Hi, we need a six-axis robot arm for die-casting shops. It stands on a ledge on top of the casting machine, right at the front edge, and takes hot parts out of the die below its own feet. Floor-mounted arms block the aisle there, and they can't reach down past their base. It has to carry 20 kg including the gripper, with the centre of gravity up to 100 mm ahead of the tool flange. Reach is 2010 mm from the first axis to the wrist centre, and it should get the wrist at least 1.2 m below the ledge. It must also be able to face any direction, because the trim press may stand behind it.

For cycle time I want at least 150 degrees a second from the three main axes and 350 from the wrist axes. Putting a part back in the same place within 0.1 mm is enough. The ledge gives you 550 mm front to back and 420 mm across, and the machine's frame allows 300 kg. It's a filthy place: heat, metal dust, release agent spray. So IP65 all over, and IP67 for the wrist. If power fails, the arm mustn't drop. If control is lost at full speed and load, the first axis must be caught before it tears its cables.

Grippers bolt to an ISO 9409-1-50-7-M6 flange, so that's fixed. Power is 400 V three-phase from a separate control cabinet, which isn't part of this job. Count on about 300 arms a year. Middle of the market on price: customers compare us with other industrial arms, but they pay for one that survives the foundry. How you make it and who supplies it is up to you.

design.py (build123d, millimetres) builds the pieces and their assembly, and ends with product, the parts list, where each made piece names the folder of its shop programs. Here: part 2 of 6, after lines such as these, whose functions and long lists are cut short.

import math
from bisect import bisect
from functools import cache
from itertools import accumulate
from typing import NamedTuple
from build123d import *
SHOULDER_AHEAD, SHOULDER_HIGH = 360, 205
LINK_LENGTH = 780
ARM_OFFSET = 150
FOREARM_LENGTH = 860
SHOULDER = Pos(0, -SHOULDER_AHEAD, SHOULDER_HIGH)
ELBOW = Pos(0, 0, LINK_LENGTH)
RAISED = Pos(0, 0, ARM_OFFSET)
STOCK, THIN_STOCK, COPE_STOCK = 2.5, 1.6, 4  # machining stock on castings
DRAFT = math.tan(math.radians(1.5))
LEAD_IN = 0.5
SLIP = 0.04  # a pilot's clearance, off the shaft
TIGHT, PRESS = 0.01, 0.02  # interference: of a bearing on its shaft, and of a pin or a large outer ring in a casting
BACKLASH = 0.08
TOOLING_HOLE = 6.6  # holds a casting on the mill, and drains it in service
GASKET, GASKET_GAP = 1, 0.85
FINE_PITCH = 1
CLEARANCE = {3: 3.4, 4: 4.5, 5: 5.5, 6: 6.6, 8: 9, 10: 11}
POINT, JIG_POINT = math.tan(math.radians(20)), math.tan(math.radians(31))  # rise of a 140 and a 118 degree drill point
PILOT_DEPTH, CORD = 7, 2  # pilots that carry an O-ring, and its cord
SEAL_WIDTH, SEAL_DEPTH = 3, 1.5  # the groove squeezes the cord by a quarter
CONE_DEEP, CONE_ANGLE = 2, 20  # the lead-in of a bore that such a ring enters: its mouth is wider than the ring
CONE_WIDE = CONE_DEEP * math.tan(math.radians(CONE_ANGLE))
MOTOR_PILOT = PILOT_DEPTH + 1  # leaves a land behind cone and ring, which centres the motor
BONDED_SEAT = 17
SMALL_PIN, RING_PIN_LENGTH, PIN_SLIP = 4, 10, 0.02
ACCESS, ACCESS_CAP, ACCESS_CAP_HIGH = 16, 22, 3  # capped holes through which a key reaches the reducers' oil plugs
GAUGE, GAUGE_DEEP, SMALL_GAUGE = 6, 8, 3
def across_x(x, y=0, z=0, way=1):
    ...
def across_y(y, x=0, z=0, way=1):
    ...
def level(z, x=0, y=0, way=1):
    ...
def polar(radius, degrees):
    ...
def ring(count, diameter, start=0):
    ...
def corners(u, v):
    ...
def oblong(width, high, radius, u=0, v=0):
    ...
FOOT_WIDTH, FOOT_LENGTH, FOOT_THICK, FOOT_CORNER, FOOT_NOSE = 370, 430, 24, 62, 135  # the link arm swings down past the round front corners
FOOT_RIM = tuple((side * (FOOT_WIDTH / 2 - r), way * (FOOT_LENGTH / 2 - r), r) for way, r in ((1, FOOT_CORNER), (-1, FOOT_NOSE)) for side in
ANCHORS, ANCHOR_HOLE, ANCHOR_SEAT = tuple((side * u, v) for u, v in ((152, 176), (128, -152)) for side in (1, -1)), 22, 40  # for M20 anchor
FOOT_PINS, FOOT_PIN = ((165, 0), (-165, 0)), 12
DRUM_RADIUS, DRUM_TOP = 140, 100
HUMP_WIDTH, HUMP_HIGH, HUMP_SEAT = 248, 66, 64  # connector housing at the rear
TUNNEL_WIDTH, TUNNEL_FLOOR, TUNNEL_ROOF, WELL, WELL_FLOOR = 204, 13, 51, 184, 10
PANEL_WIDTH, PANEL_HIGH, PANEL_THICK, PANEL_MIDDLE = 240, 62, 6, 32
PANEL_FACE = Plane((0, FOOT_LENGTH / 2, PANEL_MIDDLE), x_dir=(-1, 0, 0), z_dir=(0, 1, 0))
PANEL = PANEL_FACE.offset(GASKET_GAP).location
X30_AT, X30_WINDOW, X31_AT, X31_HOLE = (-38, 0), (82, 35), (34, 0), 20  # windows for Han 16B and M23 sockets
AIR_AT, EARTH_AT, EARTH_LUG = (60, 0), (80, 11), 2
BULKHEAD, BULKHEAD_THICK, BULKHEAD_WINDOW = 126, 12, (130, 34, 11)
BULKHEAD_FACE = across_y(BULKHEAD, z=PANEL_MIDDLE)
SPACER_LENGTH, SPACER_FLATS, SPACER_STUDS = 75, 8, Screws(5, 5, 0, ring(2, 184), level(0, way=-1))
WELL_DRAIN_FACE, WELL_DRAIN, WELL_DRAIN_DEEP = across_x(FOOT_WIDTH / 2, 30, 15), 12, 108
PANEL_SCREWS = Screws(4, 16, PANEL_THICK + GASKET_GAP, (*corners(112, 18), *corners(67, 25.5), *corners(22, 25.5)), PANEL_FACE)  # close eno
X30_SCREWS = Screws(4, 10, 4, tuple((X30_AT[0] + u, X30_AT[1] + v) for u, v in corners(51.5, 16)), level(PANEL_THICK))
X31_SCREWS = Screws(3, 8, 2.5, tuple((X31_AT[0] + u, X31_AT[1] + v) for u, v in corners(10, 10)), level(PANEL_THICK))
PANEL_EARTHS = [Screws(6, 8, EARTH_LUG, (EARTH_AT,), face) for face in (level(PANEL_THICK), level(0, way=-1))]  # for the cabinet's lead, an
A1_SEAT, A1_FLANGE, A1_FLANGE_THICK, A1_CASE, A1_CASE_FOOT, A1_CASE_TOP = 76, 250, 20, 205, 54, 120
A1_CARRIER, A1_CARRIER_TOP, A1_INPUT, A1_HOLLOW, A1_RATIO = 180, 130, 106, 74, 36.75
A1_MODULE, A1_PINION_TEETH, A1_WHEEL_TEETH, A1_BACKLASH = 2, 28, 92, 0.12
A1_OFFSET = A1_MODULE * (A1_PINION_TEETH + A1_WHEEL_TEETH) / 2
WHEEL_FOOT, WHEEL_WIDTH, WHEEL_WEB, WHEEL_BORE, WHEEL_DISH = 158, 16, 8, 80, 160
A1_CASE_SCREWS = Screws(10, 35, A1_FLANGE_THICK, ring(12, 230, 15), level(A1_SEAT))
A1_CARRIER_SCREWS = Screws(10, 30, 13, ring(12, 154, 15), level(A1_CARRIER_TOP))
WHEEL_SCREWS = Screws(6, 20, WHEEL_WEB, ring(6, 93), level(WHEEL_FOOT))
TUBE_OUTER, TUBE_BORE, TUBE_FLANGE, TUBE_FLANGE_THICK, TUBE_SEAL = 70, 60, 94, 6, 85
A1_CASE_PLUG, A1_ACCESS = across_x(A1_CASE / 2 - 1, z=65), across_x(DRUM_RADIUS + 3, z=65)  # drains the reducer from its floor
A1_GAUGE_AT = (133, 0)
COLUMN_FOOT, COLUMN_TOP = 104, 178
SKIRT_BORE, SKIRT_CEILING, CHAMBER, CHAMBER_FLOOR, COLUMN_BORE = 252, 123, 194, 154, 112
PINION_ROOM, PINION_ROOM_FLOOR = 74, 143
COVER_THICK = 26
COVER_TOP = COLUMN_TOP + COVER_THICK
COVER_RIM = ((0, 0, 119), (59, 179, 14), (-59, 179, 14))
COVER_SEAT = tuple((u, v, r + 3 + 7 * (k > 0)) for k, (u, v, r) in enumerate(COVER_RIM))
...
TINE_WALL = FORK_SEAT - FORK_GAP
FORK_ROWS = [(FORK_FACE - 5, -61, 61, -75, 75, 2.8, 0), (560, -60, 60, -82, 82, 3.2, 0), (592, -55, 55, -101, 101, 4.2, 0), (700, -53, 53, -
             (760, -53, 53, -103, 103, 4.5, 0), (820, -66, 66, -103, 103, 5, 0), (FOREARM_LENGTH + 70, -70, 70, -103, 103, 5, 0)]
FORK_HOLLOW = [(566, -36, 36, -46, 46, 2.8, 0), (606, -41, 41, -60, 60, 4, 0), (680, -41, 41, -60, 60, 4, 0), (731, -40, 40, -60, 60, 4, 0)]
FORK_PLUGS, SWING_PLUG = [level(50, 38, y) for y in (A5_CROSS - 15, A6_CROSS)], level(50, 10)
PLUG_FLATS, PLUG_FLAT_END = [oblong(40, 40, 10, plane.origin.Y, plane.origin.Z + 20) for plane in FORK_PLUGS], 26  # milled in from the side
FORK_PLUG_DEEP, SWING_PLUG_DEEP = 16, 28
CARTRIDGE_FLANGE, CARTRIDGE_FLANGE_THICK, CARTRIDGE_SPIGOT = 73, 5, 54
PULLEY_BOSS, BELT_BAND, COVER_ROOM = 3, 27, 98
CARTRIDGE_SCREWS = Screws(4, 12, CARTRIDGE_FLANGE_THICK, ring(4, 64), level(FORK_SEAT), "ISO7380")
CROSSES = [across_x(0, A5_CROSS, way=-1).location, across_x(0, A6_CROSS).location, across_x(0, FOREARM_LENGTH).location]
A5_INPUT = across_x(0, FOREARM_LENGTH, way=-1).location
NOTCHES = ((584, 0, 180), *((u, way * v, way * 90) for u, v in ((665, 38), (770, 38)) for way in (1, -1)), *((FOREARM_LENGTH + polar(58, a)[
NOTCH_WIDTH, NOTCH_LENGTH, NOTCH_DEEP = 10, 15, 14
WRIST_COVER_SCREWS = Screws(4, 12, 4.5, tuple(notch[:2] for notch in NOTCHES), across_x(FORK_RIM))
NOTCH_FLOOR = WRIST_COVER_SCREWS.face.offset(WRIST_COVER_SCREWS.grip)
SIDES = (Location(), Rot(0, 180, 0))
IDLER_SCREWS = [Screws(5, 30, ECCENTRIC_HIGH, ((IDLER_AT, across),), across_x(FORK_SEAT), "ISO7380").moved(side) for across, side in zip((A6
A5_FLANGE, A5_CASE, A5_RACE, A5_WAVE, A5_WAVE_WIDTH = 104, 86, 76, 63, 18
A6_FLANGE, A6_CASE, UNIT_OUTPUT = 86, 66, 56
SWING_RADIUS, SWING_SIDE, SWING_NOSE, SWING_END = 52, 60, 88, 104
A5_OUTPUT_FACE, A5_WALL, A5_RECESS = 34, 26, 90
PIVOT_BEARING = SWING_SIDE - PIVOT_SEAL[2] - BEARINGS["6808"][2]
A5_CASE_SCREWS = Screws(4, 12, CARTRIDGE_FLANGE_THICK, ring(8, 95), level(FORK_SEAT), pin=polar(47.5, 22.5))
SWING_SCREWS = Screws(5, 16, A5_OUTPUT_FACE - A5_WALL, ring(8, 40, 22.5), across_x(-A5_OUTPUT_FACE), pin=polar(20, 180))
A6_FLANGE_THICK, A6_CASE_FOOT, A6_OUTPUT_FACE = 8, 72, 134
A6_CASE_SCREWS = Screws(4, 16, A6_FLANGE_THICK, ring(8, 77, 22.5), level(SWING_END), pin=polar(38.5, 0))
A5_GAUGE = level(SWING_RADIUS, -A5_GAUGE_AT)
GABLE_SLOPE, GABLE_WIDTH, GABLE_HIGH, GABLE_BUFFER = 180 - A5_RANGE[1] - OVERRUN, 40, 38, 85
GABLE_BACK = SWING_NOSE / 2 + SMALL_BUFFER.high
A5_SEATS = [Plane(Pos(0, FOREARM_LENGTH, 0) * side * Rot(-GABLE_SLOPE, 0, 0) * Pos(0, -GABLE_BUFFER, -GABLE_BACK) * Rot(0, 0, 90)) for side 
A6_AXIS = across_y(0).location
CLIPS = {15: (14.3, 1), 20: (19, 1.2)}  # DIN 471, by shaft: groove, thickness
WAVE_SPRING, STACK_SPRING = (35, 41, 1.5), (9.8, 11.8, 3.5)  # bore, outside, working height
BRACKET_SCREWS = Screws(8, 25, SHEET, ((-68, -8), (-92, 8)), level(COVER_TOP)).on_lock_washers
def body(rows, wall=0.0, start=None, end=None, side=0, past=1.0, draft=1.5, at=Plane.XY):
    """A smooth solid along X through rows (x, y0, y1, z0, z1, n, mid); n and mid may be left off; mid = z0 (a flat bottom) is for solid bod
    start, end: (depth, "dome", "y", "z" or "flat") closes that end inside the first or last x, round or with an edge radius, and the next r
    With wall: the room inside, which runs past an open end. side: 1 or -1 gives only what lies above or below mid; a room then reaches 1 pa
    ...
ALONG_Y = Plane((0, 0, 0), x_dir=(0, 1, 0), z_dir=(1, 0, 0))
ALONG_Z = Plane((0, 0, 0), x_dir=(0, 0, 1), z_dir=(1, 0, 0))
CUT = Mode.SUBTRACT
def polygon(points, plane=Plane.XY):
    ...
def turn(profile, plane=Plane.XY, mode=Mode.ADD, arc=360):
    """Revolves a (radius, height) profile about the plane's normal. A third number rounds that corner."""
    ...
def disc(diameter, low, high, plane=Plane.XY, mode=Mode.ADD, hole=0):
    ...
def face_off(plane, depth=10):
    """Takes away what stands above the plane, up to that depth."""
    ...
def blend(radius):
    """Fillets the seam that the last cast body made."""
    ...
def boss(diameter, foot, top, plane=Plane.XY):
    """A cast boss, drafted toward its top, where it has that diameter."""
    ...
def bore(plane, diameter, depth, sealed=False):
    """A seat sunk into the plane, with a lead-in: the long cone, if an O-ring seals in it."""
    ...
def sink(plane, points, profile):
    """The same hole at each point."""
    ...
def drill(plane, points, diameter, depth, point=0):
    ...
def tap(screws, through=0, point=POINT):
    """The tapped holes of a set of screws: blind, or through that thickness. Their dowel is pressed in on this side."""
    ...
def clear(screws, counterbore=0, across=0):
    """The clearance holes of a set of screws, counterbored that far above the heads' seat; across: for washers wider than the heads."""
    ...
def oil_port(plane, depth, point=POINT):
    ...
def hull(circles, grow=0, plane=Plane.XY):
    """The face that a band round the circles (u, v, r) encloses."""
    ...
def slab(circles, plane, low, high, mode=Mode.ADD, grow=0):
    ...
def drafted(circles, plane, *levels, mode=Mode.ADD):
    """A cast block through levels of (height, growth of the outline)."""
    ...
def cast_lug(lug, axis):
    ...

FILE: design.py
def buffer_screws(buffer, seats, place=Location()):
    return [buffer.screw.moved(place * seat.location) for seat in seats]


def roofed(plane, low, high, span=170):
    """Trims the piece to between two faces that lean away from the parting, which lies along the plane's y and normal."""
    fall = span * DRAFT * 0.8
    gable = [(0, -400, low), (span, -400, low + fall), (span, -400, high - fall), (0, -400, high), (-span, -400, high - fall), (-span, -400, low + fall)]
    extrude(polygon(gable, plane), 1400, dir=plane.y_dir, mode=Mode.INTERSECT)


def gear_outline(module, teeth, backlash):
    """An involute spur gear of 20 degrees, with a tooth on the x axis."""
    pitch = module * teeth / 2
    base, tip, root = pitch * math.cos(math.radians(20)), pitch + module, pitch - 1.25 * module
    start = max(base, root)

    def involute(r):
        angle = math.acos(min(1, base / r))
        return math.tan(angle) - angle

    def flank(r, tooth, side):
        half = (math.pi * module - backlash) / (4 * pitch) + involute(pitch) - involute(r)
        return (*polar(r, math.degrees(math.tau * tooth / teeth + side * half)), 0)

    edges = []
    for k in range(teeth):
        if start > root:
            edges += [Edge.make_line(flank(root, k, side), flank(start, k, side)) for side in (-1, 1)]
        edges += [Edge.make_three_point_arc(*(flank(r, k, side) for r in (start, (start + tip) / 2, tip))) for side in (-1, 1)]
        edges += [Edge.make_three_point_arc(flank(tip, k, -1), flank(tip, k, 0), flank(tip, k, 1)), Edge.make_line(flank(root, k, 1), flank(root, k + 1, -1))]
    return Face(Wire(edges))


def teeth_between(module, teeth, low, high, backlash=BACKLASH, mode=Mode.ADD):
    extrude(gear_outline(module, teeth, backlash).moved(Pos(0, 0, low)), high - low, dir=(0, 0, 1), mode=mode)


def pulley_radius(teeth):
    return round(teeth * BELT_PITCH / math.tau - 0.57, 2)


def groove_centres(teeth):
    """The centres of an HTD groove's round floor, on the x axis, and of the round tip on its +y side."""
    r, flare = pulley_radius(teeth), Vector(*polar(1, GROOVE_FLARE))
    floor = Vector(r - GROOVE_DEPTH + GROOVE_RADIUS, 0)
    foot = floor + Vector(*polar(GROOVE_RADIUS + GROOVE_TIP, 90 + GROOVE_FLARE))
    return floor, foot + flare * (math.sqrt(foot.dot(flare) ** 2 - foot.length ** 2 + (r - GROOVE_TIP) ** 2) - foot.dot(flare))


def pulley_grooves(teeth, low, high):
    """Gives the rim its HTD 5M form: round floors, flared flanks and round tips."""
    r, (floor, tip), across = pulley_radius(teeth), groove_centres(teeth), Vector(*polar(1, 90 + GROOVE_FLARE))
    out, root = tip.normalized(), r - GROOVE_DEPTH
    side = [floor + across * GROOVE_RADIUS, tip - across * GROOVE_TIP, tip + (out - across).normalized() * GROOVE_TIP, out * r]
    other = [Vector(p.X, -p.Y) for p in side]
    pitch = [Edge.make_three_point_arc(other[0], (root, 0), side[0]), *(edge for flank in (side, other) for edge in (Edge.make_line(*flank[:2]), Edge.make_three_point_arc(*flank[1:]))),
             Edge.make_three_point_arc(side[3], polar(r, 180 / teeth), other[3].rotate(Axis.Z, 360 / teeth))]
    rim = Wire([edge.moved(Pos(0, 0, low) * Rot(0, 0, 360 * k / teeth)) for k in range(teeth) for edge in pitch])
    disc(2 * r + 1, low, high, mode=CUT, hole=2 * root - 1)
    extrude(Face(rim, [Wire.make_circle(root - 1, level(low))]), high - low, dir=(0, 0, 1))


def key_outline(key, middle):
    return tuple((middle + way * (key[2] - key[0]) / 2, 0, key[0] / 2) for way in (1, -1))


def key_plane(diameter, key):
    """The floor of a keyway on the +x side of a shaft along z."""
    return Plane((diameter / 2 - key[3], 0, 0), x_dir=(0, 0, 1), z_dir=(1, 0, 0))


def keyseat(diameter, key, middle):
    slab(key_outline(key, middle), key_plane(diameter, key), 0, key[1], CUT)


def keyway_reach(diameter, key):
    return diameter / 2 - key[3] + key[1] + 0.2


def keyway(diameter, key, low, high):
    reach, half = keyway_reach(diameter, key), key[0] / 2 + 0.01
    extrude(polygon([(0, -half), (reach, -half), (reach, half), (0, half)], level(low)), high - low, dir=(0, 0, 1), mode=CUT)


def flats(across, low, high):
    """Two flats on a shaft along z, square to x."""
    for way in (1, -1):
        extrude(polygon([(way * across / 2, -12), (way * 12, -12), (way * 12, 12), (way * across / 2, 12)], level(low)), high - low, dir=(0, 0, 1), mode=CUT)


def ring_groove(diameter, middle):
    """The groove of an O-ring in a pilot."""
    disc(diameter + 1, middle - SEAL_WIDTH / 2, middle + SEAL_WIDTH / 2, mode=CUT, hole=ring_for(diameter))


def ring_for(pilot):
    """The bore of a pilot's O-ring, as it lies stretched in its groove."""
    return round(pilot - 2 * SEAL_DEPTH)


def fine_thread(size, end, shoulder):
    """The outline of a fine thread, from its chamfered end through its relief to a shoulder."""
    r, way, root = size / 2, math.copysign(1, shoulder - end), size / 2 - 0.75 * FINE_PITCH
    relief = shoulder - way * 2 * FINE_PITCH
    return [(root, end), (r, end + way * (r - root)), (r, relief), (root, relief), (root, shoulder)]


def face_groove(plane, ring_bore):
    """The groove of an O-ring in a face."""
    disc(ring_bore + CORD + SEAL_WIDTH, -SEAL_DEPTH, 0, plane, CUT, ring_bore + CORD - SEAL_WIDTH)


def clip_span(shaft, low):
    """Where the groove of a circlip begins and ends."""
    return low - 0.05, low + CLIPS[shaft][1] + 0.05


def clip_groove(shaft, low):
    disc(shaft + 1, *clip_span(shaft, low), mode=CUT, hole=CLIPS[shaft][0])


# ================================================================ base and column
@cache
def base_pattern():
    with BuildPart() as base:
        drafted(FOOT_RIM, Plane.XY, (-STOCK, 0), (FOOT_THICK - 2, -0.7), (FOOT_THICK + 2, -4))
        turn([(0, 0), (DRUM_RADIUS + 16, 0), (DRUM_RADIUS + 15, FOOT_THICK + 2), (DRUM_RADIUS + 4, FOOT_THICK + 2.5, 10), (DRUM_RADIUS, DRUM_TOP + COPE_STOCK), (0, DRUM_TOP + COPE_STOCK)])
        rear = FOOT_LENGTH / 2 + STOCK + 1
        drafted(oblong(HUMP_WIDTH, rear - 60, 6, 0, rear / 2 + 30), Plane.XY, (-STOCK, 0.5), (HUMP_HIGH - 3, -1), (HUMP_HIGH, -4))
        for side in (1, -1):  # ledges under the ends of the stop's channel
            ledge = tuple((*polar(radius, 90 + side * angle), LEDGE) for radius, angle in ((STOP_RADIUS, BLOCK_AT), (DRUM_RADIUS, BLOCK_AT), (STOP_RADIUS, SLOT_ARC - CRUSH_ARC / 2)))
            drafted(ledge, Plane.XY, (FOOT_THICK - 4, 0.5), (HUMP_HIGH - 3, -1), (HUMP_HIGH, -4))
        for u, v in ANCHORS[2:]:  # ribs to the front feet
            rib = ((u * 0.5, v * 0.5, 7), (u * 0.84, v * 0.84, 7))
            drafted(rib, Plane.XY, (FOOT_THICK - 4, 0), (FOOT_THICK + 18, -1), (FOOT_THICK + 21, -4))
    return base.part


@cache
def base_cores():
    """The reducer's well, the cable duct and the connectors' room, with a print on top and one at the rear."""
    mouth = FOOT_LENGTH / 2 + STOCK + 1.5
    with BuildPart() as core:
        turn([(0, WELL_FLOOR), (WELL / 2, WELL_FLOOR, 8), (A1_CASE / 2 - STOCK - 1, A1_CASE_FOOT - 2), (A1_CASE / 2 - STOCK, A1_SEAT + STOCK),
              (A1_FLANGE / 2 - 1, A1_SEAT + STOCK, 3), (A1_FLANGE / 2 - 0.5, DRUM_TOP), (A1_FLANGE / 2 - 2, DRUM_TOP + 30), (0, DRUM_TOP + 30)])
        (wide, high, corner), front = BULKHEAD_WINDOW, BULKHEAD - BULKHEAD_THICK
        drafted(oblong(wide + 6, front - 40, 2, 0, front / 2 + 20), Plane.XY, (TUNNEL_FLOOR, 0), (PANEL_MIDDLE + high / 2, -1))
        drafted(oblong(TUNNEL_WIDTH, mouth + 20 - BULKHEAD, 8, 0, (mouth + 20 + BULKHEAD) / 2), Plane.XY, (TUNNEL_FLOOR, 0), (TUNNEL_ROOF, -1))
        slab(oblong(wide, high, corner), BULKHEAD_FACE, -BULKHEAD_THICK - 10, 10, grow=-STOCK)
        drafted(oblong(TUNNEL_WIDTH + 12, 40, 4, 0, mouth + 19), Plane.XY, (-STOCK, 0), (TUNNEL_ROOF + 3, -1.4))
    return [core.part]


def make_base():
    with BuildPart() as base:
        add(base_pattern())
        add(base_cores(), mode=CUT)
        split(bisect_by=Plane.XY, keep=Keep.TOP)
        split(bisect_by=level(DRUM_TOP), keep=Keep.BOTTOM)
        split(bisect_by=PANEL_FACE, keep=Keep.BOTTOM)
        disc(A1_FLANGE + 4, A1_SEAT, DRUM_TOP, mode=CUT)
        bore(level(A1_SEAT), A1_CASE, A1_SEAT - A1_CASE_FOOT + 2)
        tap(A1_CASE_SCREWS)
        tap(PANEL_SCREWS)
        drill(level(FOOT_THICK + 5), ANCHORS, ANCHOR_SEAT, 5)
        drill(level(FOOT_THICK), ANCHORS, ANCHOR_HOLE, FOOT_THICK)
        drill(level(FOOT_THICK + 5), FOOT_PINS, FOOT_PIN, FOOT_THICK + 5)
        slab(oblong(*BULKHEAD_WINDOW), BULKHEAD_FACE, -BULKHEAD_THICK - 2, 0, CUT)
        drafted(oblong(*BULKHEAD_WINDOW), BULKHEAD_FACE, (-CONE_DEEP, 0), (CONE_DEEP, 2 * CONE_WIDE), mode=CUT)
        disc(2 * FOOT_LENGTH, HUMP_SEAT, DRUM_TOP, mode=CUT, hole=CHANNEL_HOLLOW - 4)
        tap(CHANNEL_SCREWS.moved(CHANNEL))
        for place in CRUSH_PLACES:
            tap(CRUSH_SCREW.moved(CHANNEL * place))
        drill(WELL_DRAIN_FACE, [(0, 0)], WELL_DRAIN, WELL_DRAIN_DEEP, JIG_POINT)
        drill(A1_ACCESS, [(0, 0)], ACCESS, A1_ACCESS.origin.X - A1_CASE_PLUG.origin.X + 2)
        drill(level(DRUM_TOP), [A1_GAUGE_AT], GAUGE, GAUGE_DEEP, POINT)
    return base.part


def stop_sector(width, arc, beyond, corner, grow=0):
    """A stretch of the stop's track about the y axis. Its ends lie so far beyond the radii at arc degrees to either side."""
    radii = (STOP_RADIUS - width / 2 - grow, STOP_RADIUS + width / 2 + grow)
    inner, outer = ([polar(r, 90 + way * (arc + math.degrees(math.asin((beyond + grow) / r)))) for way in (-1, 0, 1)] for r in radii)
    sector = Face(Wire([Edge.make_line(inner[0], outer[0]), Edge.make_three_point_arc(*outer), Edge.make_line(outer[2], inner[2]), Edge.make_three_point_arc(*inner[::-1])]))
    return sector.fillet_2d(corner + grow, sector.vertices()) if corner + grow > 0 else sector


SLIDER_FOOT, SLIDER_BODY, SLIDER_NOSE = (SLIDER_WIDTH, SLIDER_ARC, 0, 4), (STOP_NOSE, SLIDER_ARC, 0, 4), (STOP_NOSE, STOP_MEETS, -FINGER_WIDTH / 2, 2)
CHANNEL_POCKET, CHANNEL_SLOT = (SLIDER_WIDTH + SLIDER_PLAY, SLOT_ARC, 0, 4), (STOP_NOSE + 2 * SLIDER_PLAY, SLOT_ARC, 0, 4)


def channel_outline():
    """A stretch of the track, with an ear to either side that holds its lips down."""
    with BuildSketch() as outline:
        add(stop_sector(CHANNEL_WIDTH, SLOT_ARC + END_BLOCK, 0, 6))
        for side in (1, -1):
            u, v = side * CHANNEL_EAR[0], CHANNEL_EAR[1]
            add(hull(((u, v, 13), (0.85 * u, 0.85 * v, 26))))
    return outline.sketch.face()


def make_stop_channel():
    with BuildPart() as channel:
        extrude(channel_outline(), CHANNEL_HIGH, dir=(0, 0, 1))
        extrude(stop_sector(*CHANNEL_POCKET), SLIDER_THICK + SLIDER_PLAY, dir=(0, 0, 1), mode=CUT)
        extrude(stop_sector(*CHANNEL_SLOT), CHANNEL_HIGH, dir=(0, 0, 1), mode=CUT)
        clear(CHANNEL_SCREWS, CHANNEL_HIGH - CHANNEL_SCREWS.grip)
    return channel.part


def make_stop_slider():
    with BuildPart() as slider:
        for outline, high in ((SLIDER_FOOT, SLIDER_THICK), (SLIDER_BODY, CRUSH_SIZE), (SLIDER_NOSE, SLIDER_HIGH)):
            extrude(stop_sector(*outline), high, dir=(0, 0, 1))
    return slider.part


def crush_end(y):
    """Half the length of a crush tube, so far outside its axis: its ends point at axis 1."""
    return (CRUSH_RADIUS + y) * math.tan(math.radians(CRUSH_ARC / 2))


def make_crush_tube():
    half, inner = CRUSH_SIZE / 2, CRUSH_SIZE / 2 - CRUSH_WALL
    with BuildPart() as tube:
        extrude(polygon([(u * crush_end(y), y) for u, y in corners(1, half)]), CRUSH_SIZE, dir=(0, 0, 1))
        extrude(polygon(corners(CRUSH_RADIUS, inner), level(CRUSH_WALL)), 2 * inner, dir=(0, 0, 1), mode=CUT)
        clear(CRUSH_SCREW._replace(grip=CRUSH_WALL), CRUSH_SIZE)
    return tube.part


def panel_windows():
    """Holes that the connector plate and its gasket share."""
    clear(PANEL_SCREWS.within(PANEL)._replace(face=Plane.XY))


def make_connector_plate():
    with BuildPart() as plate:
        slab(oblong(PANEL_WIDTH, PANEL_HIGH, 4), Plane.XY, 0, PANEL_THICK)
        panel_windows()
        slab(oblong(*X30_WINDOW, 3, *X30_AT), Plane.XY, 0, PANEL_THICK, CUT)
        drill(level(PANEL_THICK), [X31_AT], X31_HOLE, PANEL_THICK)
        drill(level(PANEL_THICK), [AIR_AT], PLUG_THREAD, PANEL_THICK)
        for screws in (X30_SCREWS, X31_SCREWS, SPACER_STUDS, *PANEL_EARTHS):
            tap(screws, PANEL_THICK)
    return plate.part


def make_connector_gasket():
    with BuildPart() as gasket:
        slab(oblong(PANEL_WIDTH, PANEL_HIGH, 4), Plane.XY, 0, GASKET)
        slab(oblong(TUNNEL_WIDTH, TUNNEL_ROOF - TUNNEL_FLOOR + 1, 3), Plane.XY, 0, GASKET, CUT)
        panel_windows()
    return gasket.part


def barrel(joint, plane):
    """The cast barrel round a main reducer, with the rim that frames its motor. Parted at x = 0."""
    r, rim, seat = joint.barrel, joint.motor_face + RIM_PROUD, joint.motor_face + STOCK
    inner = joint.motor.flange * 0.7 + 3
    turn([(0, BARREL_END), (r - 2.4, BARREL_END), (r - 1.8, -102, 6), (r - 0.8, -99, 6), (r + 0.8, -17, 12), (r + RIM_RISE - 0.3, -8, 8), (r + RIM_RISE, 0), (r + RIM_RISE - 0.4, rim, 5),
          (inner + 5, rim, 5), (inner, seat, 5), (0, seat)], plane)


def barrel_core(joint, plane):
    r, floor, throat = joint.flange / 2 + 3, joint.motor_face - CARRIER_DEPTH - PILOT_DEPTH - STOCK, joint.throat / 2 - STOCK
    with BuildPart() as core:
        turn([(0, BARREL_END - 35), (r + 1, BARREL_END - 35), (r + 1.8, BARREL_END), (r, floor, 5), (throat - 0.8, floor), (throat, 0), (throat - 1, 40), (0, 40)], plane)
    return core.part


def joint_seats(joint, place):
    """The machined seats of a barrel: motor on one side of its wall, the reducer's carrier on the other."""
    face = Plane(place * joint.face.location)
    floor = Plane(place * across_x(joint.motor_face - CARRIER_DEPTH - PILOT_DEPTH, way=-1).location)
    disc(joint.motor.flange * 1.4, 0, STOCK + 1, face, CUT)
    bore(face, joint.motor.pilot, MOTOR_PILOT, sealed=True)
    disc(joint.throat, -CARRIER_DEPTH, 0, face, CUT)
    disc(joint.case + 6, 0, STOCK + 1, floor, CUT)
    bore(floor, joint.carrier, PILOT_DEPTH, sealed=True)
    clear(joint.carrier_holes.moved(place), joint.counterbore, BONDED_SEAT)
    tap(joint.motor_screws.moved(place), point=JIG_POINT)
    drill(face.offset(RIM_PROUD), joint.drains, TOOLING_HOLE, RIM_PROUD + CARRIER_DEPTH + 15)
    for plane, diameter in (*((plane, ACCESS) for plane in joint.access_holes), (joint.gauge_holes[0], GAUGE)):
        drill(Plane(place * plane.location), [(0, 0)], diameter, joint.barrel - joint.flange / 2)


@cache
def column_pattern():
    axis = across_x(0, -SHOULDER_AHEAD, SHOULDER_HIGH)
    with BuildPart() as drum:
        turn([(0, COLUMN_FOOT - 8), (DRUM_RADIUS, COLUMN_FOOT - 8), (DRUM_RADIUS, SKIRT_CEILING + 6, 12), (COVER_RIM[0][2] + 3, SKIRT_CEILING + 30, 20), (COVER_RIM[0][2] + 1, COLUMN_TOP + 8), (0, COLUMN_TOP + 8)])
        roofed(Plane.XY, COLUMN_FOOT - STOCK - 2.5, COLUMN_TOP + STOCK + 2)
    with BuildPart() as guard:
        r = A2.barrel + RIM_RISE
        turn([(r - 24, 4), (r - 1.2, 4), (r - 3, GUARD_REACH), (r - 19, GUARD_REACH)], Plane(axis.location * Rot(0, 0, GUARD_FROM)), arc=GUARD_ARC)
        split(bisect_by=Plane(axis.from_local_coords((-r / 2, 0, 16)), z_dir=(1, -0.24, 0)), keep=Keep.BOTTOM)
        split(bisect_by=Plane((0, 0, 0), z_dir=(0, 1, 0)).moved(axis.location * Rot(0, 0, GUARD_FROM + GUARD_ARC) * Rot(12, 0, 0)), keep=Keep.BOTTOM)
    with BuildPart() as neck:
        add(body(NECK, end=(35, "flat"), at=ALONG_Y))
        roofed(across_y(0), -1000, NECK[-1][0] - 0.5)
        turn([(0, 0), (A2.motor.flange * 0.7 + 5, 0), (A2.motor.flange * 0.7 + 16, 30), (0, 30)], axis, CUT)
    with BuildPart() as stern:
        add(body(STERN, end=(12, "flat"), at=ALONG_Y))
        roofed(across_y(0), 0, STERN[-1][0] - 0.5)
    with BuildPart() as column:
        barrel(A2, axis)
        add(neck.part)
        add(body(PAN, at=ALONG_Y))
        add(drum.part)
        add(stern.part)
        add(guard.part)
        drafted(RIDGE, across_x(0), *((x, -abs(x) * DRAFT) for x in (RIDGE_SIDES[0], 0, RIDGE_SIDES[1])))
        for abutment in A2_ABUTMENTS:
            cast_lug(abutment, axis)
        finger, half = oblong(FINGER_LENGTH, 30, 3, -STOP_RADIUS, FINGER_FOOT + 15), FINGER_WIDTH / 2
        drafted(finger, across_x(0), (-half, -half * DRAFT), (0, 0), (half, -half * DRAFT))
    return column.part


@cache
def column_cores():
    with BuildPart() as chamber:
        skirt, room, neck = SKIRT_BORE / 2, CHAMBER / 2, COLUMN_BORE / 2 - STOCK
        turn([(0, COLUMN_FOOT - 40), (skirt, COLUMN_FOOT - 40), (skirt, SKIRT_CEILING - STOCK, 6), (neck, SKIRT_CEILING - STOCK), (neck, CHAMBER_FLOOR + STOCK),
              (room - STOCK, CHAMBER_FLOOR + STOCK), (room - STOCK, COLUMN_TOP + 40), (0, COLUMN_TOP + 40)])
        roofed(Plane.XY, COLUMN_FOOT - 34, COLUMN_TOP + 34)
    return [chamber.part, barrel_core(A2, across_x(0, -SHOULDER_AHEAD, SHOULDER_HIGH)), body(NECK_POCKET, start=(10, "flat"), end=(10, "flat"), at=ALONG_Y)]


def make_column():
    with BuildPart() as column:
        add(column_pattern())
        add(column_cores(), mode=CUT)
        disc(2 * DRUM_RADIUS + 6, COLUMN_FOOT - 8, COLUMN_FOOT, mode=CUT)
        disc(A1_CASE + 6, SKIRT_CEILING - STOCK - 1, SKIRT_CEILING, mode=CUT)
        bore(level(SKIRT_CEILING, way=-1), A1_CARRIER, A1_CARRIER_TOP - SKIRT_CEILING, sealed=True)
        slab(COVER_SEAT, level(COLUMN_TOP), 0, 10, CUT)
        disc(CHAMBER, CHAMBER_FLOOR, COLUMN_TOP, mode=CUT)
        disc(COLUMN_BORE, A1_CARRIER_TOP, CHAMBER_FLOOR, mode=CUT)
        disc(PINION_ROOM, PINION_ROOM_FLOOR, COLUMN_TOP, level(0, y=A1_OFFSET), CUT)
        clear(A1_CARRIER_SCREWS, CHAMBER_FLOOR - A1_CARRIER_TOP - A1_CARRIER_SCREWS.grip)
        tap(COVER_SCREWS, point=JIG_POINT)
        drill(level(COLUMN_TOP), COVER_PINS, COVER_PIN - PRESS, 10, point=JIG_POINT)
        joint_seats(A2, SHOULDER)
        for screw in buffer_screws(LARGE_BUFFER, A2_SEATS, SHOULDER):
            tap(screw, point=JIG_POINT)
        drill(level(CHAMBER_FLOOR), [A1_GAUGE_AT], GAUGE, CHAMBER_FLOOR - COLUMN_FOOT)
        for plane in A2_PLUGS:
            oil_port(plane, 86, JIG_POINT)
        oil_port(A1_DRAIN, PLUG_DEPTH + 3, JIG_POINT)
        for lift in LIFTING_POINTS:
            disc(LIFTING_SEAT, 0, 15, lift.face, CUT)
            tap(lift, point=JIG_POINT)
    return column.part


def pin_slot(centre, pin, diameter):
    """It points at what centres the joint, so that its pin only clocks it."""
    (u0, v0), (u, v) = centre, pin
    du, dv = polar(SLOT_TRAVEL, math.degrees(math.atan2(v - v0, u - u0)))
    return tuple((u + way * du, v + way * dv, (diameter + SLIP) / 2) for way in (1, -1))


def cover_slot():
    return pin_slot(*COVER_PINS, COVER_PIN)


def make_gear_cover():
    place = Pos(0, 0, COLUMN_TOP)
    with BuildPart() as cover:
        slab(COVER_RIM, Plane.XY, 0, COVER_THICK)
        extrude(hull(COVER_GROOVE, SEAL_WIDTH / 2) - hull(COVER_GROOVE, -SEAL_WIDTH / 2), SEAL_DEPTH, dir=(0, 0, 1), mode=CUT)
        bore(level(COVER_THICK), TUBE_OUTER, COVER_THICK, sealed=True)
        bore(level(COVER_THICK, y=A1_OFFSET), A1_MOTOR.pilot, MOTOR_PILOT, sealed=True)
        drill(level(COVER_THICK), [(0, A1_OFFSET)], PINION_ROOM - 6, COVER_THICK)
        clear(COVER_SCREWS.within(place), COVER_THICK - COVER_SCREWS.grip)
        for screws in (A1_MOTOR_SCREWS, TUBE_SCREWS, BRACKET_SCREWS, COVER_EARTH):
            tap(screws.within(place))
        drill(level(COVER_THICK), COVER_PINS, COVER_PIN + 0.02, COVER_THICK)
        slab(cover_slot(), Plane.XY, 0, SLOT_DEEP, CUT)
        drill(level(COVER_THICK), [COVER_PLUG], PLUG_THREAD, COVER_THICK)
    return cover.part


def cable_tube_profile():
    bore_r, r, low = TUBE_BORE / 2, (TUBE_OUTER - SLIP) / 2, A1_CASE_FOOT - COVER_TOP
    return [(bore_r + 1.5, low), (r - 1, low), (r, low + 3), (r, 0), (TUBE_FLANGE / 2, 0), (TUBE_FLANGE / 2, TUBE_FLANGE_THICK - 1), (TUBE_FLANGE / 2 - 1, TUBE_FLANGE_THICK),
            (bore_r + 3, TUBE_FLANGE_THICK), (bore_r, TUBE_FLANGE_THICK - 3), (bore_r, low + 1.5)]


def make_cable_tube():
    with BuildPart() as tube:
        turn(cable_tube_profile())
        ring_groove(TUBE_OUTER, -PILOT_DEPTH)
        clear(TUBE_SCREWS.within(Pos(0, 0, COVER_TOP)))
    return tube.part


def make_a1_wheel():
    with BuildPart() as wheel:
        teeth_between(A1_MODULE, A1_WHEEL_TEETH, 0, WHEEL_WIDTH, A1_BACKLASH)
        disc(WHEEL_DISH, WHEEL_WEB, WHEEL_WIDTH, mode=CUT)
        bore(level(0, way=-1), WHEEL_BORE, WHEEL_WEB)
        clear(WHEEL_SCREWS.within(Pos(0, 0, WHEEL_FOOT)))
    return wheel.part

# Plug-in pinions and pulleys stand on the nose of the motor shaft, z = 0, with their shank below.
A1_PINION_SPAN = (COVER_TOP - SHAFT_NOSE - WHEEL_FOOT - WHEEL_WIDTH - 1, COVER_TOP - SHAFT_NOSE - WHEEL_FOOT + 1)
INPUT_PINION_SPAN = (CARRIER_DEPTH - SHAFT_NOSE + 1, CARRIER_DEPTH - SHAFT_NOSE + CRANK_WIDTH + 3)
PINION_COLLAR, COLLAR_GAP = 21, 1  # the collar stays clear of the shaft's nose, so that the taper bears


def shank_radius(motor, height):
    return (motor.shank + motor.taper * height) / 2


def shank_profile(motor):
    top, play = (COLLAR_GAP, 0) if motor.taper else (0, 0.01)
    r = shank_radius(motor, LEAD_IN - SHANK_LENGTH) - play
    return [(r - LEAD_IN, -SHANK_LENGTH), (r, LEAD_IN - SHANK_LENGTH), (shank_radius(motor, top) - play, top)]


def pinion_hub(module, teeth, span):
    """The turned outline from the shank's end to the teeth: collar, and a neck into which the hob runs out."""
    neck = min(module * (teeth - 2.5) / 2 - 0.25, PINION_COLLAR / 2)
    collar = [(PINION_COLLAR / 2, COLLAR_GAP), (PINION_COLLAR / 2, 6), (neck, 6)] if neck < PINION_COLLAR / 2 else [(neck, COLLAR_GAP)]
    return [*shank_profile(A1_MOTOR), *collar, (neck, span[0])]


def pinion(module, teeth, span, backlash=BACKLASH):
    with BuildPart() as gear:
        turn([(0, -SHANK_LENGTH), *pinion_hub(module, teeth, span), (0, span[0])])
        teeth_between(module, teeth, *span, backlash)
        flats(A1_MOTOR.flats - FLATS_PLAY, -SHANK_LENGTH, FLATS_LENGTH - SHANK_LENGTH)
        disc(CLEARANCE[A1_MOTOR.centre_screw], -SHANK_LENGTH, span[1], mode=CUT)
    return gear.part


def make_a1_pinion():
    return pinion(A1_MODULE, A1_PINION_TEETH, A1_PINION_SPAN, A1_BACKLASH)


def make_input_pinion():
    return pinion(CRANK_MODULE, INPUT_TEETH, INPUT_PINION_SPAN)


# ================================================================ link arm and arm
LINK_HUBS = ((A2, across_x(0)), (A3, across_x(0, z=LINK_LENGTH)))


@cache
def link_pattern():
    with BuildPart() as link:
        add(body(LINK_ROWS, start=(-LINK_ROWS[0][0], "dome"), end=(LINK_ROWS[-1][0] - LINK_LENGTH, "dome"), at=ALONG_Z))
        for joint, axis in LINK_HUBS:
            r, top, foot, step = joint.flange / 2, joint.motor_face - joint.flange_back + STOCK, LINK_PARTING - 2, BARREL_END - JOINT_GAP
            shoulder = [(joint.barrel - 3, foot), (joint.barrel - 3.6, step, 4), (r + 0.6, step, 2)] if joint is A2 else [(r + 1.2, foot)]
            turn([(0, foot), *shoulder, (r, top), (0, top)], axis)
            blend(6)
        cast_lug(A2_LUG, LINK_HUBS[0][1])
        blend(2)
        cast_lug(A3_RIB, LINK_HUBS[1][1])
        drafted(((0, 4 - A3.flange / 2, 8), (0, -A3_RIB.inner - 8, 8)), LINK_HUBS[1][1], (A3_RIB.foot, 0.6), (BARREL_END - JOINT_GAP, 0))  # ties the rib to the hub
        for plane in LINK_PADS:
            drafted(oblong(*CLAMP_FOOT, 6), plane, (-30 if plane is ELBOW_PAD else -20, 6), (0, 2))
            blend(3)
    return link.part


@cache
def link_cores():
    with BuildPart() as core:
        add(body(LINK_HOLLOW, start=(80, "dome"), end=(58, "dome"), at=ALONG_Z))
        for joint, axis in LINK_HUBS:
            r = joint.case / 2 - 22
            turn([(0, -168), (r, -168), (r - 2.8, -62), (0, -62)], axis)
        for plane in LINK_CLAMPS:  # the wall is thicker under the clamps
            drafted(oblong(*CLAMP_FOOT, 6), plane, (-21, 0), (0, 6), mode=CUT)
    return [core.part]


def make_link_arm():
    with BuildPart() as link:
        add(link_pattern())
        add(link_cores(), mode=CUT)
        for joint, axis in LINK_HUBS:
            screws = joint.case_screws.moved(Pos(axis.origin))
            disc(joint.flange + 4, 0, STOCK + 1, screws.face, CUT)
            bore(screws.face, joint.case, CASE_SPIGOT + 1)
            tap(screws)
            drill(Plane(Pos(axis.origin) * joint.gauge_holes[1].location), [(0, 0)], GAUGE, GAUGE_DEEP, JIG_POINT)
        for screw in buffer_screws(SMALL_BUFFER, A3_SEATS, ELBOW):
            tap(screw, point=JIG_POINT)
        for plane in LINK_PADS:
            tap(CLAMP_SCREWS.moved(plane.location))
        for plane in LINK_PLUGS:
            drill(plane.offset(2), [(0, 0)], LINK_PLUG, 24)
    return link.part


@cache
def arm_pattern():
    with BuildPart() as arm:
        add(body(ARM_ROWS, at=ALONG_Y))
        roofed(across_y(0, z=ARM_OFFSET), TAIL - STOCK - 1, NOSE + STOCK + 1)
        add(body(KEEL, at=ALONG_Y))
        blend(12)
        barrel(A3, across_x(0))
        cast_lug(A3_LUG, across_x(0))
        drafted(oblong(CLAMP_FOOT[0] + 12, 40, 6, ARM_PAD_Y, ARM_PAD_TOP - 20), across_x(0), (-ARM_PAD_WIDTH, 0), (0, ARM_PAD_WIDTH * DRAFT), (5, 0))
    return arm.part


@cache
def arm_cores():
    axis = across_y(0, z=ARM_OFFSET)
    with BuildPart() as core:
        add(body(ARM_HOLLOW, start=(8, "flat"), end=(8, "flat"), at=ALONG_Y))
        add(body(KEEL_HOLLOW, start=(8, "flat"), end=(8, "flat"), at=ALONG_Y))
        disc(OUTER_TUBE + 4, TAIL - 45, -70, axis)
        disc(NOSE_BORE - 2 * STOCK, 335, NOSE + 55, axis)
        roofed(axis, TAIL - 40, NOSE + 50)
    return [core.part, barrel_core(A3, across_x(0))]


def make_arm():
    nose = across_y(NOSE, z=ARM_OFFSET)
    with BuildPart() as arm:
        add(arm_pattern())
        add(arm_cores(), mode=CUT)
        joint_seats(A3, Location())
        for plane in A3_PLUGS:
            oil_port(plane, 74)
        disc(NOSE_FLANGE + 10, 0, STOCK + 2, TAIL_FACE, CUT)
        bore(TAIL_FACE, BEARINGS["6907"][1], TAIL_BEARING + BEARINGS["6907"][2] - TAIL)
        disc(BEARINGS["6907"][1] - 5, -24, 0, TAIL_FACE, CUT)
        tap(HOUSING_SCREWS)
        drill(TAIL_FACE, [HOUSING_PIN], SMALL_PIN - PRESS, 8, point=POINT)
        drill(TAIL_FACE, [AIR_PASSAGE_AT], AIR_PASSAGE, 24)
        disc(NOSE_FLANGE + 10, 0, STOCK + 2, nose, CUT)
        turn([(NOSE_FLANGE / 2 - NOSE_EDGE, 0), (NOSE_FLANGE / 2 + NOSE_EDGE, 0), (NOSE_FLANGE / 2 + NOSE_EDGE, -2 * NOSE_EDGE)], nose, CUT)
        bore(nose, NOSE_PILOT, PILOT_DEPTH, sealed=True)
        disc(NOSE_BORE, -30, 0, nose, CUT)
        tap(WRIST_SCREWS.moved(RAISED))
        tap(CLAMP_SCREWS.moved(ARM_CLAMP.location), point=JIG_POINT)
    return arm.part


# ================================================================ tail: belt housing, motor plate, hood
@cache
def belt_housing_pattern():
    """Parted at its back; z runs from the arm's tail face toward the motors."""
    with BuildPart() as housing:
        drafted(HOUSING_RIM, Plane.XY, (-STOCK, 1), (HOUSING_DEEP + STOCK, 0))
        boss(BEARINGS["6907"][1] + 2 * STOCK, 0, -HOUSING_SPIGOT - STOCK)
        drafted(HOUSING_RIM, Plane.XY, (HOUSING_FLOOR + 1.5, -HOUSING_WALL - 5), (HOUSING_FLOOR + 4.5, -HOUSING_WALL - 2), (HOUSING_DEEP + STOCK, -HOUSING_WALL - 1), mode=CUT)
        for pivot in TAIL_PIVOTS:
            boss(PIVOT_BOSS, HOUSING_FLOOR - pivot.position.Z, STOCK, Plane(pivot))
    return housing.part


def housing_slot():
    return pin_slot((0, 0), HOUSING_PIN, SMALL_PIN)


def make_belt_housing():
    spigot = BEARINGS["6907"][1] - SLIP
    with BuildPart() as housing:
        add(belt_housing_pattern())
        split(bisect_by=level(HOUSING_DEEP), keep=Keep.BOTTOM)
        split(bisect_by=Plane.XY, keep=Keep.TOP)
        disc(spigot, -HOUSING_SPIGOT, 0)
        disc(HOUSING_BORE, -HOUSING_SPIGOT, HOUSING_DEEP, mode=CUT)
        clear(HOUSING_SCREWS.within(TAIL_FACE.location), 5)
        slab(housing_slot(), Plane.XY, 0, HOUSING_FLOOR + 5, CUT)
        tap(PLATE_SCREWS.within(TAIL_FACE.location))
        drill(level(HOUSING_DEEP), PLATE_PINS, SMALL_PIN - PRESS, 8, point=POINT)
        face_groove(level(0, way=-1), HOUSING_SEAL)
        drill(level(HOUSING_FLOOR + 5), [AIR_PASSAGE_AT], AIR_PASSAGE, HOUSING_FLOOR + 5)
        for spot in (A4_MOTOR_AT, A5_MOTOR_AT):
            bore(level(0, *spot, -1), WINDOW, HOUSING_FLOOR + 5)
        for pivot in TAIL_PIVOTS:
            disc(PIVOT_BOSS + 3, 0, STOCK + 1, Plane(pivot), CUT)
            disc(CLEARANCE[STUD_THREAD.size], -pivot.position.Z, 0, Plane(pivot), CUT)
    return housing.part


def make_tail_gasket():
    with BuildPart() as gasket:
        slab(HOUSING_RIM, Plane.XY, 0, GASKET)
        slab(HOUSING_RIM, Plane.XY, 0, GASKET, CUT, -HOUSING_WALL - 1)
        clear(PLATE_SCREWS._replace(face=Plane.XY))
        drill(level(GASKET), PLATE_PINS, SMALL_PIN + 0.2, GASKET)
    return gasket.part


def plate_slot():
    return pin_slot(*PLATE_PINS, SMALL_PIN)


def make_motor_plate():
    place = PLATE_FACE.location
    with BuildPart() as plate:
        slab(PLATE_RIM, Plane.XY, 0, PLATE_THICK)
        for spot in ((0, 0), A4_MOTOR_AT, A5_MOTOR_AT):
            bore(level(PLATE_THICK, *spot), WRIST_MOTOR.pilot, MOTOR_PILOT, sealed=True)
            drill(level(PLATE_THICK), [spot], PULLEY_PASSAGE, PLATE_THICK)
        for drive in WRIST_DRIVES.values():
            tap(WRIST_MOTOR_SCREWS.moved(drive).within(place))
        clear(PLATE_SCREWS.within(place), PLATE_THICK + GASKET_GAP - PLATE_SCREWS.grip)
        tap(HOOD_SCREWS.moved(Pos(0, 0, PLATE_THICK)))
        tap(PURGE_PORT, PLATE_THICK)
        drill(level(PLATE_THICK), PLATE_PINS, SMALL_PIN + 0.02, PLATE_THICK)
        slab(plate_slot(), Plane.XY, 0, PLATE_SLOT_DEEP, CUT)
    return plate.part


def hood_outline(inset):
    """Half of the hood's section, that far inside its skin."""
    foot, knee, crown = HOOD_OUTER / 2 - inset, 30 - inset, HOOD_LENGTH - inset
    neck = foot - (crown - knee + STOCK) * DRAFT
    with BuildSketch(Plane.XZ) as outline:
        with BuildLine():
            Polyline((neck, crown - knee), (foot, -STOCK), (0, -STOCK), (0, crown), (neck - knee, crown))
            RadiusArc((neck - knee, crown), (neck, crown - knee), knee)
        make_face()
    return outline.sketch


@cache
def hood_pattern():
    with BuildPart() as hood:
        revolve(hood_outline(0), Axis.Z)
        for u, v in HOOD_SCREWS.points:
            drafted(((u, v, 7.6), (u * 0.8, v * 0.8, 10)), Plane.XY, (-STOCK, 0), (HOOD_EAR + 2, -0.4))
    return hood.part


def hood_cores():
    with BuildPart() as core:
        revolve(hood_outline(HOOD_WALL), Axis.Z)
        boss(HOOD_OUTER - 2 * HOOD_WALL - 2.4, STOCK, 30, level(0, way=-1))
    return [core.part]


HOOD_SLOT_FACE = across_y(-HOOD_OUTER / 2, way=-1)


def make_hood():
    with BuildPart() as hood:
        add(hood_pattern())
        add(hood_cores(), mode=CUT)
        split(bisect_by=Plane.XY, keep=Keep.TOP)
        clear(HOOD_SCREWS)
        drill(level(HOOD_EAR + 3), HOOD_SCREWS.points, HOOD_SPOT_FACE, 3)
        slab(HOOD_SLOT, HOOD_SLOT_FACE, -20, 0, CUT)
    return hood.part


# ================================================================ wrist castings
def wrist_housing_profile(stock=0):
    """Along the forearm from the arm's nose; the flange, pilots and wall are turned."""
    wall, r, passage, throat = WRIST_WALL - NOSE, WRIST_HOUSING / 2 + stock, NOSE_BORE / 2 - stock, WRIST_THROAT / 2 - stock
    pilot, flange, seat = NOSE_PILOT / 2 - SLIP + stock, NOSE_FLANGE / 2 + stock, A4_PILOT / 2 - stock
    end, lip, back = LEAD_IN - PILOT_DEPTH - stock, wall + PILOT_DEPTH - LEAD_IN + stock, wall - WRIST_WALL_THICK - stock
    return [(passage, end), (pilot, end), (pilot, -stock), (flange, -stock), (flange, WRIST_FLANGE_THICK + stock), (r, WRIST_FLANGE_THICK + stock), (r, lip),
            (seat + CONE_WIDE, lip), (seat, lip - CONE_DEEP), (seat, wall + stock), (throat, wall + stock), (throat, back), (passage, back)]


def wrist_housing_pattern():
    """Parted at the front of its flange."""
    outline = wrist_housing_profile(STOCK)[1:7]
    with BuildPart() as housing:
        turn([(0, outline[0][1]), *((r + draft, h) for (r, h), draft in zip(outline, (0, 0.2, 0, 0.4, 1.8, 0))), (0, outline[-1][1])])
    return housing.part


def wrist_housing_cores():
    profile = wrist_housing_profile(STOCK)
    (first, low), (last, high) = profile[0], profile[7]
    with BuildPart() as core:
        turn([(0, low - 25), (first - 2, low - 25), (first, low), *profile[:6:-1], (last - 2, high + 25), (0, high + 25)])
    return [core.part]


def make_wrist_housing():
    place = across_y(NOSE).location
    with BuildPart() as housing:
        turn(wrist_housing_profile())
        ring_groove(NOSE_PILOT, -PILOT_DEPTH / 2)
        clear(WRIST_SCREWS.within(place))
        clear(A4_CASE_SCREWS.within(place))
    return housing.part


@cache
def fork_skin():
    return body(FORK_ROWS, end=(FORK_ROWS[-1][0] - FOREARM_LENGTH, "z"), draft=0, at=ALONG_Y)


@cache
def fork_pattern():
    """Parted at z = 0."""
    stand = Plane((0, 0, 0), x_dir=(0, 0, -1), z_dir=(1, 0, 0))
    with BuildPart() as fork:
        add(fork_skin())
        roofed(stand, -FORK_RIM - STOCK - 0.5, FORK_RIM + STOCK + 0.5)
        roofed(Plane((0, 0, 0), x_dir=(0, 0, 1), z_dir=(0, 1, 0)), FORK_FACE - STOCK - 0.5, 1000)
        for way in (1, -1):  # the gap for the swing housing opens both ways from the parting
            gap = [hull(oblong(2 * FORK_GAP + 2 * z * DRAFT * 0.7, 300, 10, 0, CROTCH + 150 - z / 6), plane=level(way * z)) for z in (0, 70)]
            add(Solid.make_loft([face.outer_wire() for face in gap], ruled=True), mode=CUT)
        slope = math.radians(GABLE_SLOPE)
        ridge, back = FOREARM_LENGTH - GABLE_BACK / math.sin(slope), CROTCH - 14
        for way in (1, -1):
            sections = [(way * z, GABLE_WIDTH / 2 - z * DRAFT, ridge - z / math.tan(slope)) for z in (0, GABLE_HIGH)]
            loft([polygon([(-x, back), (x, back), (x, y), (-x, y)], level(z)) for z, x, y in sections], ruled=True)
    return fork.part


@cache
def fork_cores():
    with BuildPart() as core:
        add(body(FORK_HOLLOW, start=(6, "flat"), end=(6, "flat"), at=ALONG_Y))
        turn([(0, FORK_FACE - 36), (17, FORK_FACE - 35), (17, 580), (0, 580)], across_y(0))
        for cross in CROSSES[:2]:
            turn([(0, 30), (CARTRIDGE_SPIGOT / 2 - STOCK, 30), (CARTRIDGE_SPIGOT / 2 - STOCK, FORK_RIM + 30), (0, FORK_RIM + 32)], Plane(cross))
    return [core.part]


def belt_pocket(cross):
    """Outlines, on the fork's side, of the pocket for the belt that starts at cross."""
    return (((cross, 0, BELT_BAND), (FOREARM_LENGTH, 0, BELT_BAND)), (cross, 0, CARTRIDGE_FLANGE / 2 + 1), (FOREARM_LENGTH, 0, A5_FLANGE / 2 + 1), (IDLER_AT, A6_IDLER, IDLER_ROOM - 1))


def pocket_between(cross, plane, low, high):
    band, *seats = belt_pocket(cross)
    slab(band, plane, low, high, CUT)
    for u, v, r in seats:
        drill(plane.offset(high), [(u, v)], 2 * r, high - low)


END_BEARING_FACE = across_y(A6_CROSS + BEVEL_MOUNT - 3, way=-1)
END_SEAT_DEEP, END_SEAT_LEAD, END_RELIEF = 3 + BEARINGS["626"][2], 1.5, 15


def end_seat_profile():
    """The A6 shaft's end bearing slips in past a lead-in, down to a shoulder that only its outer ring meets."""
    r, relief = BEARINGS["626"][1] / 2, END_RELIEF / 2
    return [(0, 2), (r + END_SEAT_LEAD, 2), (r + END_SEAT_LEAD, 0), (r, -END_SEAT_LEAD * JIG_POINT), (r, -END_SEAT_DEEP), (relief, -END_SEAT_DEEP), (relief, -END_SEAT_DEEP - 1), (0, -END_SEAT_DEEP - 1 - JIG_POINT * relief)]


def make_fork():
    rear = across_y(FORK_FACE, way=-1)
    with BuildPart() as fork:
        add(fork_pattern())
        add(fork_cores(), mode=CUT)
        face_off(rear)
        for way, cross, side in ((1, A6_CROSS, SIDES[0]), (-1, A5_CROSS, SIDES[1])):
            face_off(across_x(way * FORK_RIM, way=way))
            pocket_between(cross, across_x(0, way=way), FORK_SEAT, FORK_RIM)
            tap(WRIST_COVER_SCREWS.moved(side))
        for cross, through in zip(CROSSES, (0, 0, TINE_WALL)):
            bore(Plane(cross).offset(FORK_SEAT), CARTRIDGE_SPIGOT, 16, sealed=True)
            tap(CARTRIDGE_SCREWS.moved(cross), through)
        for screws in IDLER_SCREWS:
            tap(screws)
        bore(Plane(A5_INPUT).offset(FORK_SEAT), A5_CASE, 16, sealed=True)
        tap(A5_CASE_SCREWS.moved(A5_INPUT), TINE_WALL)
        bore(rear, A4_SPIGOT, FORK_RECESS)
        bore(rear.offset(-FORK_RECESS), BEARINGS["6004"][1], FORK_SHOULDER - FORK_RECESS)
        disc(BEARINGS["6004"][1] - 3, -30, 0, rear, CUT)
        tap(FORK_SCREWS)
        sink(END_BEARING_FACE, [(0, 0)], end_seat_profile())
        for screw in buffer_screws(SMALL_BUFFER, A5_SEATS):
            tap(screw, point=JIG_POINT)
        for plane, flat in zip(FORK_PLUGS, PLUG_FLATS):
            slab(flat, across_x(0), PLUG_FLAT_END, FORK_RIM, CUT)
            drill(plane, [(0, 0)], PLUG_THREAD, FORK_PLUG_DEEP)
    return fork.part


@cache
def wrist_cover_pattern():
    with BuildPart() as cover:
        add(fork_skin())
        face_off(across_x(FORK_RIM + GASKET_GAP - THIN_STOCK, way=-1), 200)
    return cover.part


def wrist_cover_cores():
    with BuildPart() as core:
        drafted(belt_pocket(A5_CROSS)[0], across_x(0), (FORK_RIM - 20, -3), (FORK_RIM + GASKET_GAP - THIN_STOCK, -2), (COVER_ROOM - 3, -2.6), (COVER_ROOM, -7))
        turn([(0, FORK_RIM - 20), (IDLER_ROOM - 2, FORK_RIM - 20), (IDLER_ROOM - 1, FORK_RIM + GASKET_GAP - THIN_STOCK), (IDLER_ROOM - 1.6, COVER_ROOM - 5), (IDLER_ROOM - 6, COVER_ROOM - 2), (0, COVER_ROOM - 2)],
             across_x(0, IDLER_AT, A6_IDLER))
    return [core.part]


def notch_outline(u, v, angle):
    return tuple((u + du, v + dv, NOTCH_WIDTH / 2) for du, dv in ((0, 0), polar(NOTCH_LENGTH, angle)))


def make_wrist_cover():
    with BuildPart() as cover:
        add(wrist_cover_pattern())
        add(wrist_cover_cores(), mode=CUT)
        face_off(across_x(FORK_RIM + GASKET_GAP, way=-1))
        for notch in NOTCHES:
            slab(notch_outline(*notch), NOTCH_FLOOR, 0, NOTCH_DEEP, CUT)
        clear(WRIST_COVER_SCREWS)
    return cover.part


GASKET_RIM = (((A5_CROSS - 38, 0, 14), (A5_CROSS, 0, 45), (A6_CROSS, 0, 45)), ((A6_CROSS, 0, 42), (FOREARM_LENGTH, 0, 42)), ((FOREARM_LENGTH - 90, 0, 44), (FOREARM_LENGTH, 0, 62)))


def make_wrist_gasket():
    """Lies in the fork's side view: x along the forearm."""
    with BuildPart() as gasket:
        for circles in GASKET_RIM:
            slab(circles, Plane.XY, 0, GASKET)
        slab(belt_pocket(A5_CROSS)[0], Plane.XY, 0, GASKET, CUT)
        drill(level(GASKET), [(IDLER_AT, A6_IDLER)], 2 * IDLER_ROOM, GASKET)
        clear(WRIST_COVER_SCREWS._replace(face=Plane.XY))
    return gasket.part


@cache
def swing_pattern():
    """Parted at z = 0; y runs from the A5 axis to the flange."""
    with BuildPart() as swing:
        side = SWING_SIDE + STOCK
        turn([(0, -side - 1), (SWING_RADIUS - 7, -side - 1), (SWING_RADIUS, 7 - side, 8), (SWING_RADIUS, side - 7, 8), (SWING_RADIUS - 7, side + 1), (0, side + 1)], across_x(0))
        turn([(0, 0), (SWING_NOSE / 2 - 1, 0), (SWING_NOSE / 2 - 1, 52), (SWING_NOSE / 2, 66), (SWING_NOSE / 2, SWING_END + STOCK + 1), (0, SWING_END + STOCK + 1)], across_y(0))
        blend(6)
        roofed(Plane((0, 0, 0), x_dir=(0, 0, -1), z_dir=(1, 0, 0)), -side - 0.5, side + 0.5)
        roofed(Plane((0, 0, 0), x_dir=(0, 0, 1), z_dir=(0, 1, 0)), -100, SWING_END + STOCK + 0.5)
    return swing.part


@cache
def swing_cores():
    cross, nose = BEARINGS["6808"][1] / 2 - STOCK, A6_CASE / 2 - STOCK
    with BuildPart() as core:
        turn([(0, STOCK - A5_WALL), (cross, STOCK - A5_WALL), (cross, SWING_SIDE + 30), (0, SWING_SIDE + 32)], across_x(0))
        turn([(0, 0), (cross - 2, 0), (cross - 2, 36), (nose, 52), (nose, SWING_END + 30), (0, SWING_END + 32)], across_y(0))
    return [core.part]


def make_swing_housing():
    left, right, end = across_x(-SWING_SIDE, way=-1), across_x(SWING_SIDE), across_y(SWING_END)
    with BuildPart() as swing:
        add(swing_pattern())
        add(swing_cores(), mode=CUT)
        for face in (left, right, end):
            split(bisect_by=face, keep=Keep.BOTTOM)
        step = SWING_SIDE - A5_OUTPUT_FACE - 3
        disc(A5_RECESS, -step, 0, left, CUT)
        bore(left.offset(-step), UNIT_OUTPUT, 3)
        clear(SWING_SCREWS)
        bore(right, BEARINGS["6808"][1] - PRESS, SWING_SIDE - PIVOT_BEARING)
        disc(BEARINGS["6808"][1] - 1, -SWING_SIDE - A5_WALL, 0, right, CUT)
        bore(end, A6_CASE, SWING_END - A6_CASE_FOOT + 2, sealed=True)
        tap(A6_CASE_SCREWS.moved(A6_AXIS))
        oil_port(SWING_PLUG, SWING_PLUG_DEEP)
        drill(A5_GAUGE, [(0, 0)], GAUGE, SWING_RADIUS - A5_CASE / 2)
    return swing.part


# ================================================================ shafts, cartridges, pulleys, flange
# The three forearm shafts are built along z, with z the distance from the A3 axis.
LARGE_HALF = 6.5  # from the middle of a shaft pulley's belt to its open face
REAR_BEARING = A4_BELT - LARGE_HALF
MIDDLE_SPRING = REAR_BEARING + BEARINGS["6004"][2]  # presses on that bearing's outer ring, which slides as the aluminium arm grows more than the steel shaft
# A hollow screw in the outer tube, tightened to 40 N m with a pin spanner, clamps the A4 pulley and the inner ring of the tail bearing against the tube's shoulder.
HUB_THREAD, HUB_SHANK, HUB_HEAD, HUB_HEAD_THICK, HUB_BORE, HUB_PINS, HUB_PIN = 28, 11, 41, 3.5, 22, ring(4, 33), 3
HUB_FLOOR, HUB_TAPPED = MIDDLE_SPRING + WAVE_SPRING[2] + HUB_HEAD_THICK, HUB_SHANK + 2 * FINE_PITCH
OUTER_ENDS = (HUB_FLOOR + 0.5, WRIST_WALL - 2)
OUTER_KEYS = ((OUTER_ENDS[0] + TAIL_BEARING) / 2, OUTER_ENDS[1] - 10)
# A locknut KM3 draws the A5 pulley up a taper of the middle tube.
NUT_THREAD, NUT_OUTSIDE, NUT_HIGH, PULLEY_TAPER = 17, 28, 5, 1 / 10
NUT_FACE = A5_BELT - LARGE_HALF
MIDDLE_ENDS = (NUT_FACE - NUT_HIGH - 1, A5_CROSS - BEVEL_NOSE)
MIDDLE_BEARING = FORK_FACE + 4
MIDDLE_CLIPS = (MIDDLE_BEARING + BEARINGS["6004"][2], MIDDLE_BEARING - CLIPS[20][1])
CENTRE_ENDS = (MOTOR_FACE + SHAFT_NOSE - SHANK_LENGTH, A6_CROSS + BEVEL_MOUNT + BEARINGS["626"][2])
# Sealed ball bearings steady each shaft in the tube round it, so that all three whirl at over twice their top speed. That of the middle tube is bonded on it, and slides in the
# outer tube's reamed bore. Those of the centre shaft slide into the middle tube's sized bore from the rear, each followed by a spacer; a spring holds the stack between two snap rings.
MIDDLE_STEADY, FRONT_STEADY, STEADY_SPACER = 205, 607, (10.9, 11.9, 187.5)

STEADY_PITCH = STEADY_SPACER[2] + BEARINGS["MR128"][2]
CENTRE_STEADIES = tuple(FRONT_STEADY - k * STEADY_PITCH for k in range(4))
STACK_END = CENTRE_STEADIES[-1] - STEADY_SPACER[2] - STACK_SPRING[2]
SNAP_RING = (9.8, 12.4, 0.6)  # SB 12: bore, groove, thickness
SNAP_RINGS = (FRONT_STEADY + BEARINGS["MR128"][2], STACK_END - SNAP_RING[2])
SNAP_GROOVES = [(at - 0.05, at + SNAP_RING[2] + 0.05) for at in SNAP_RINGS]
OUTER_REAMED = OUTER_ENDS[1] - MIDDLE_STEADY + 7
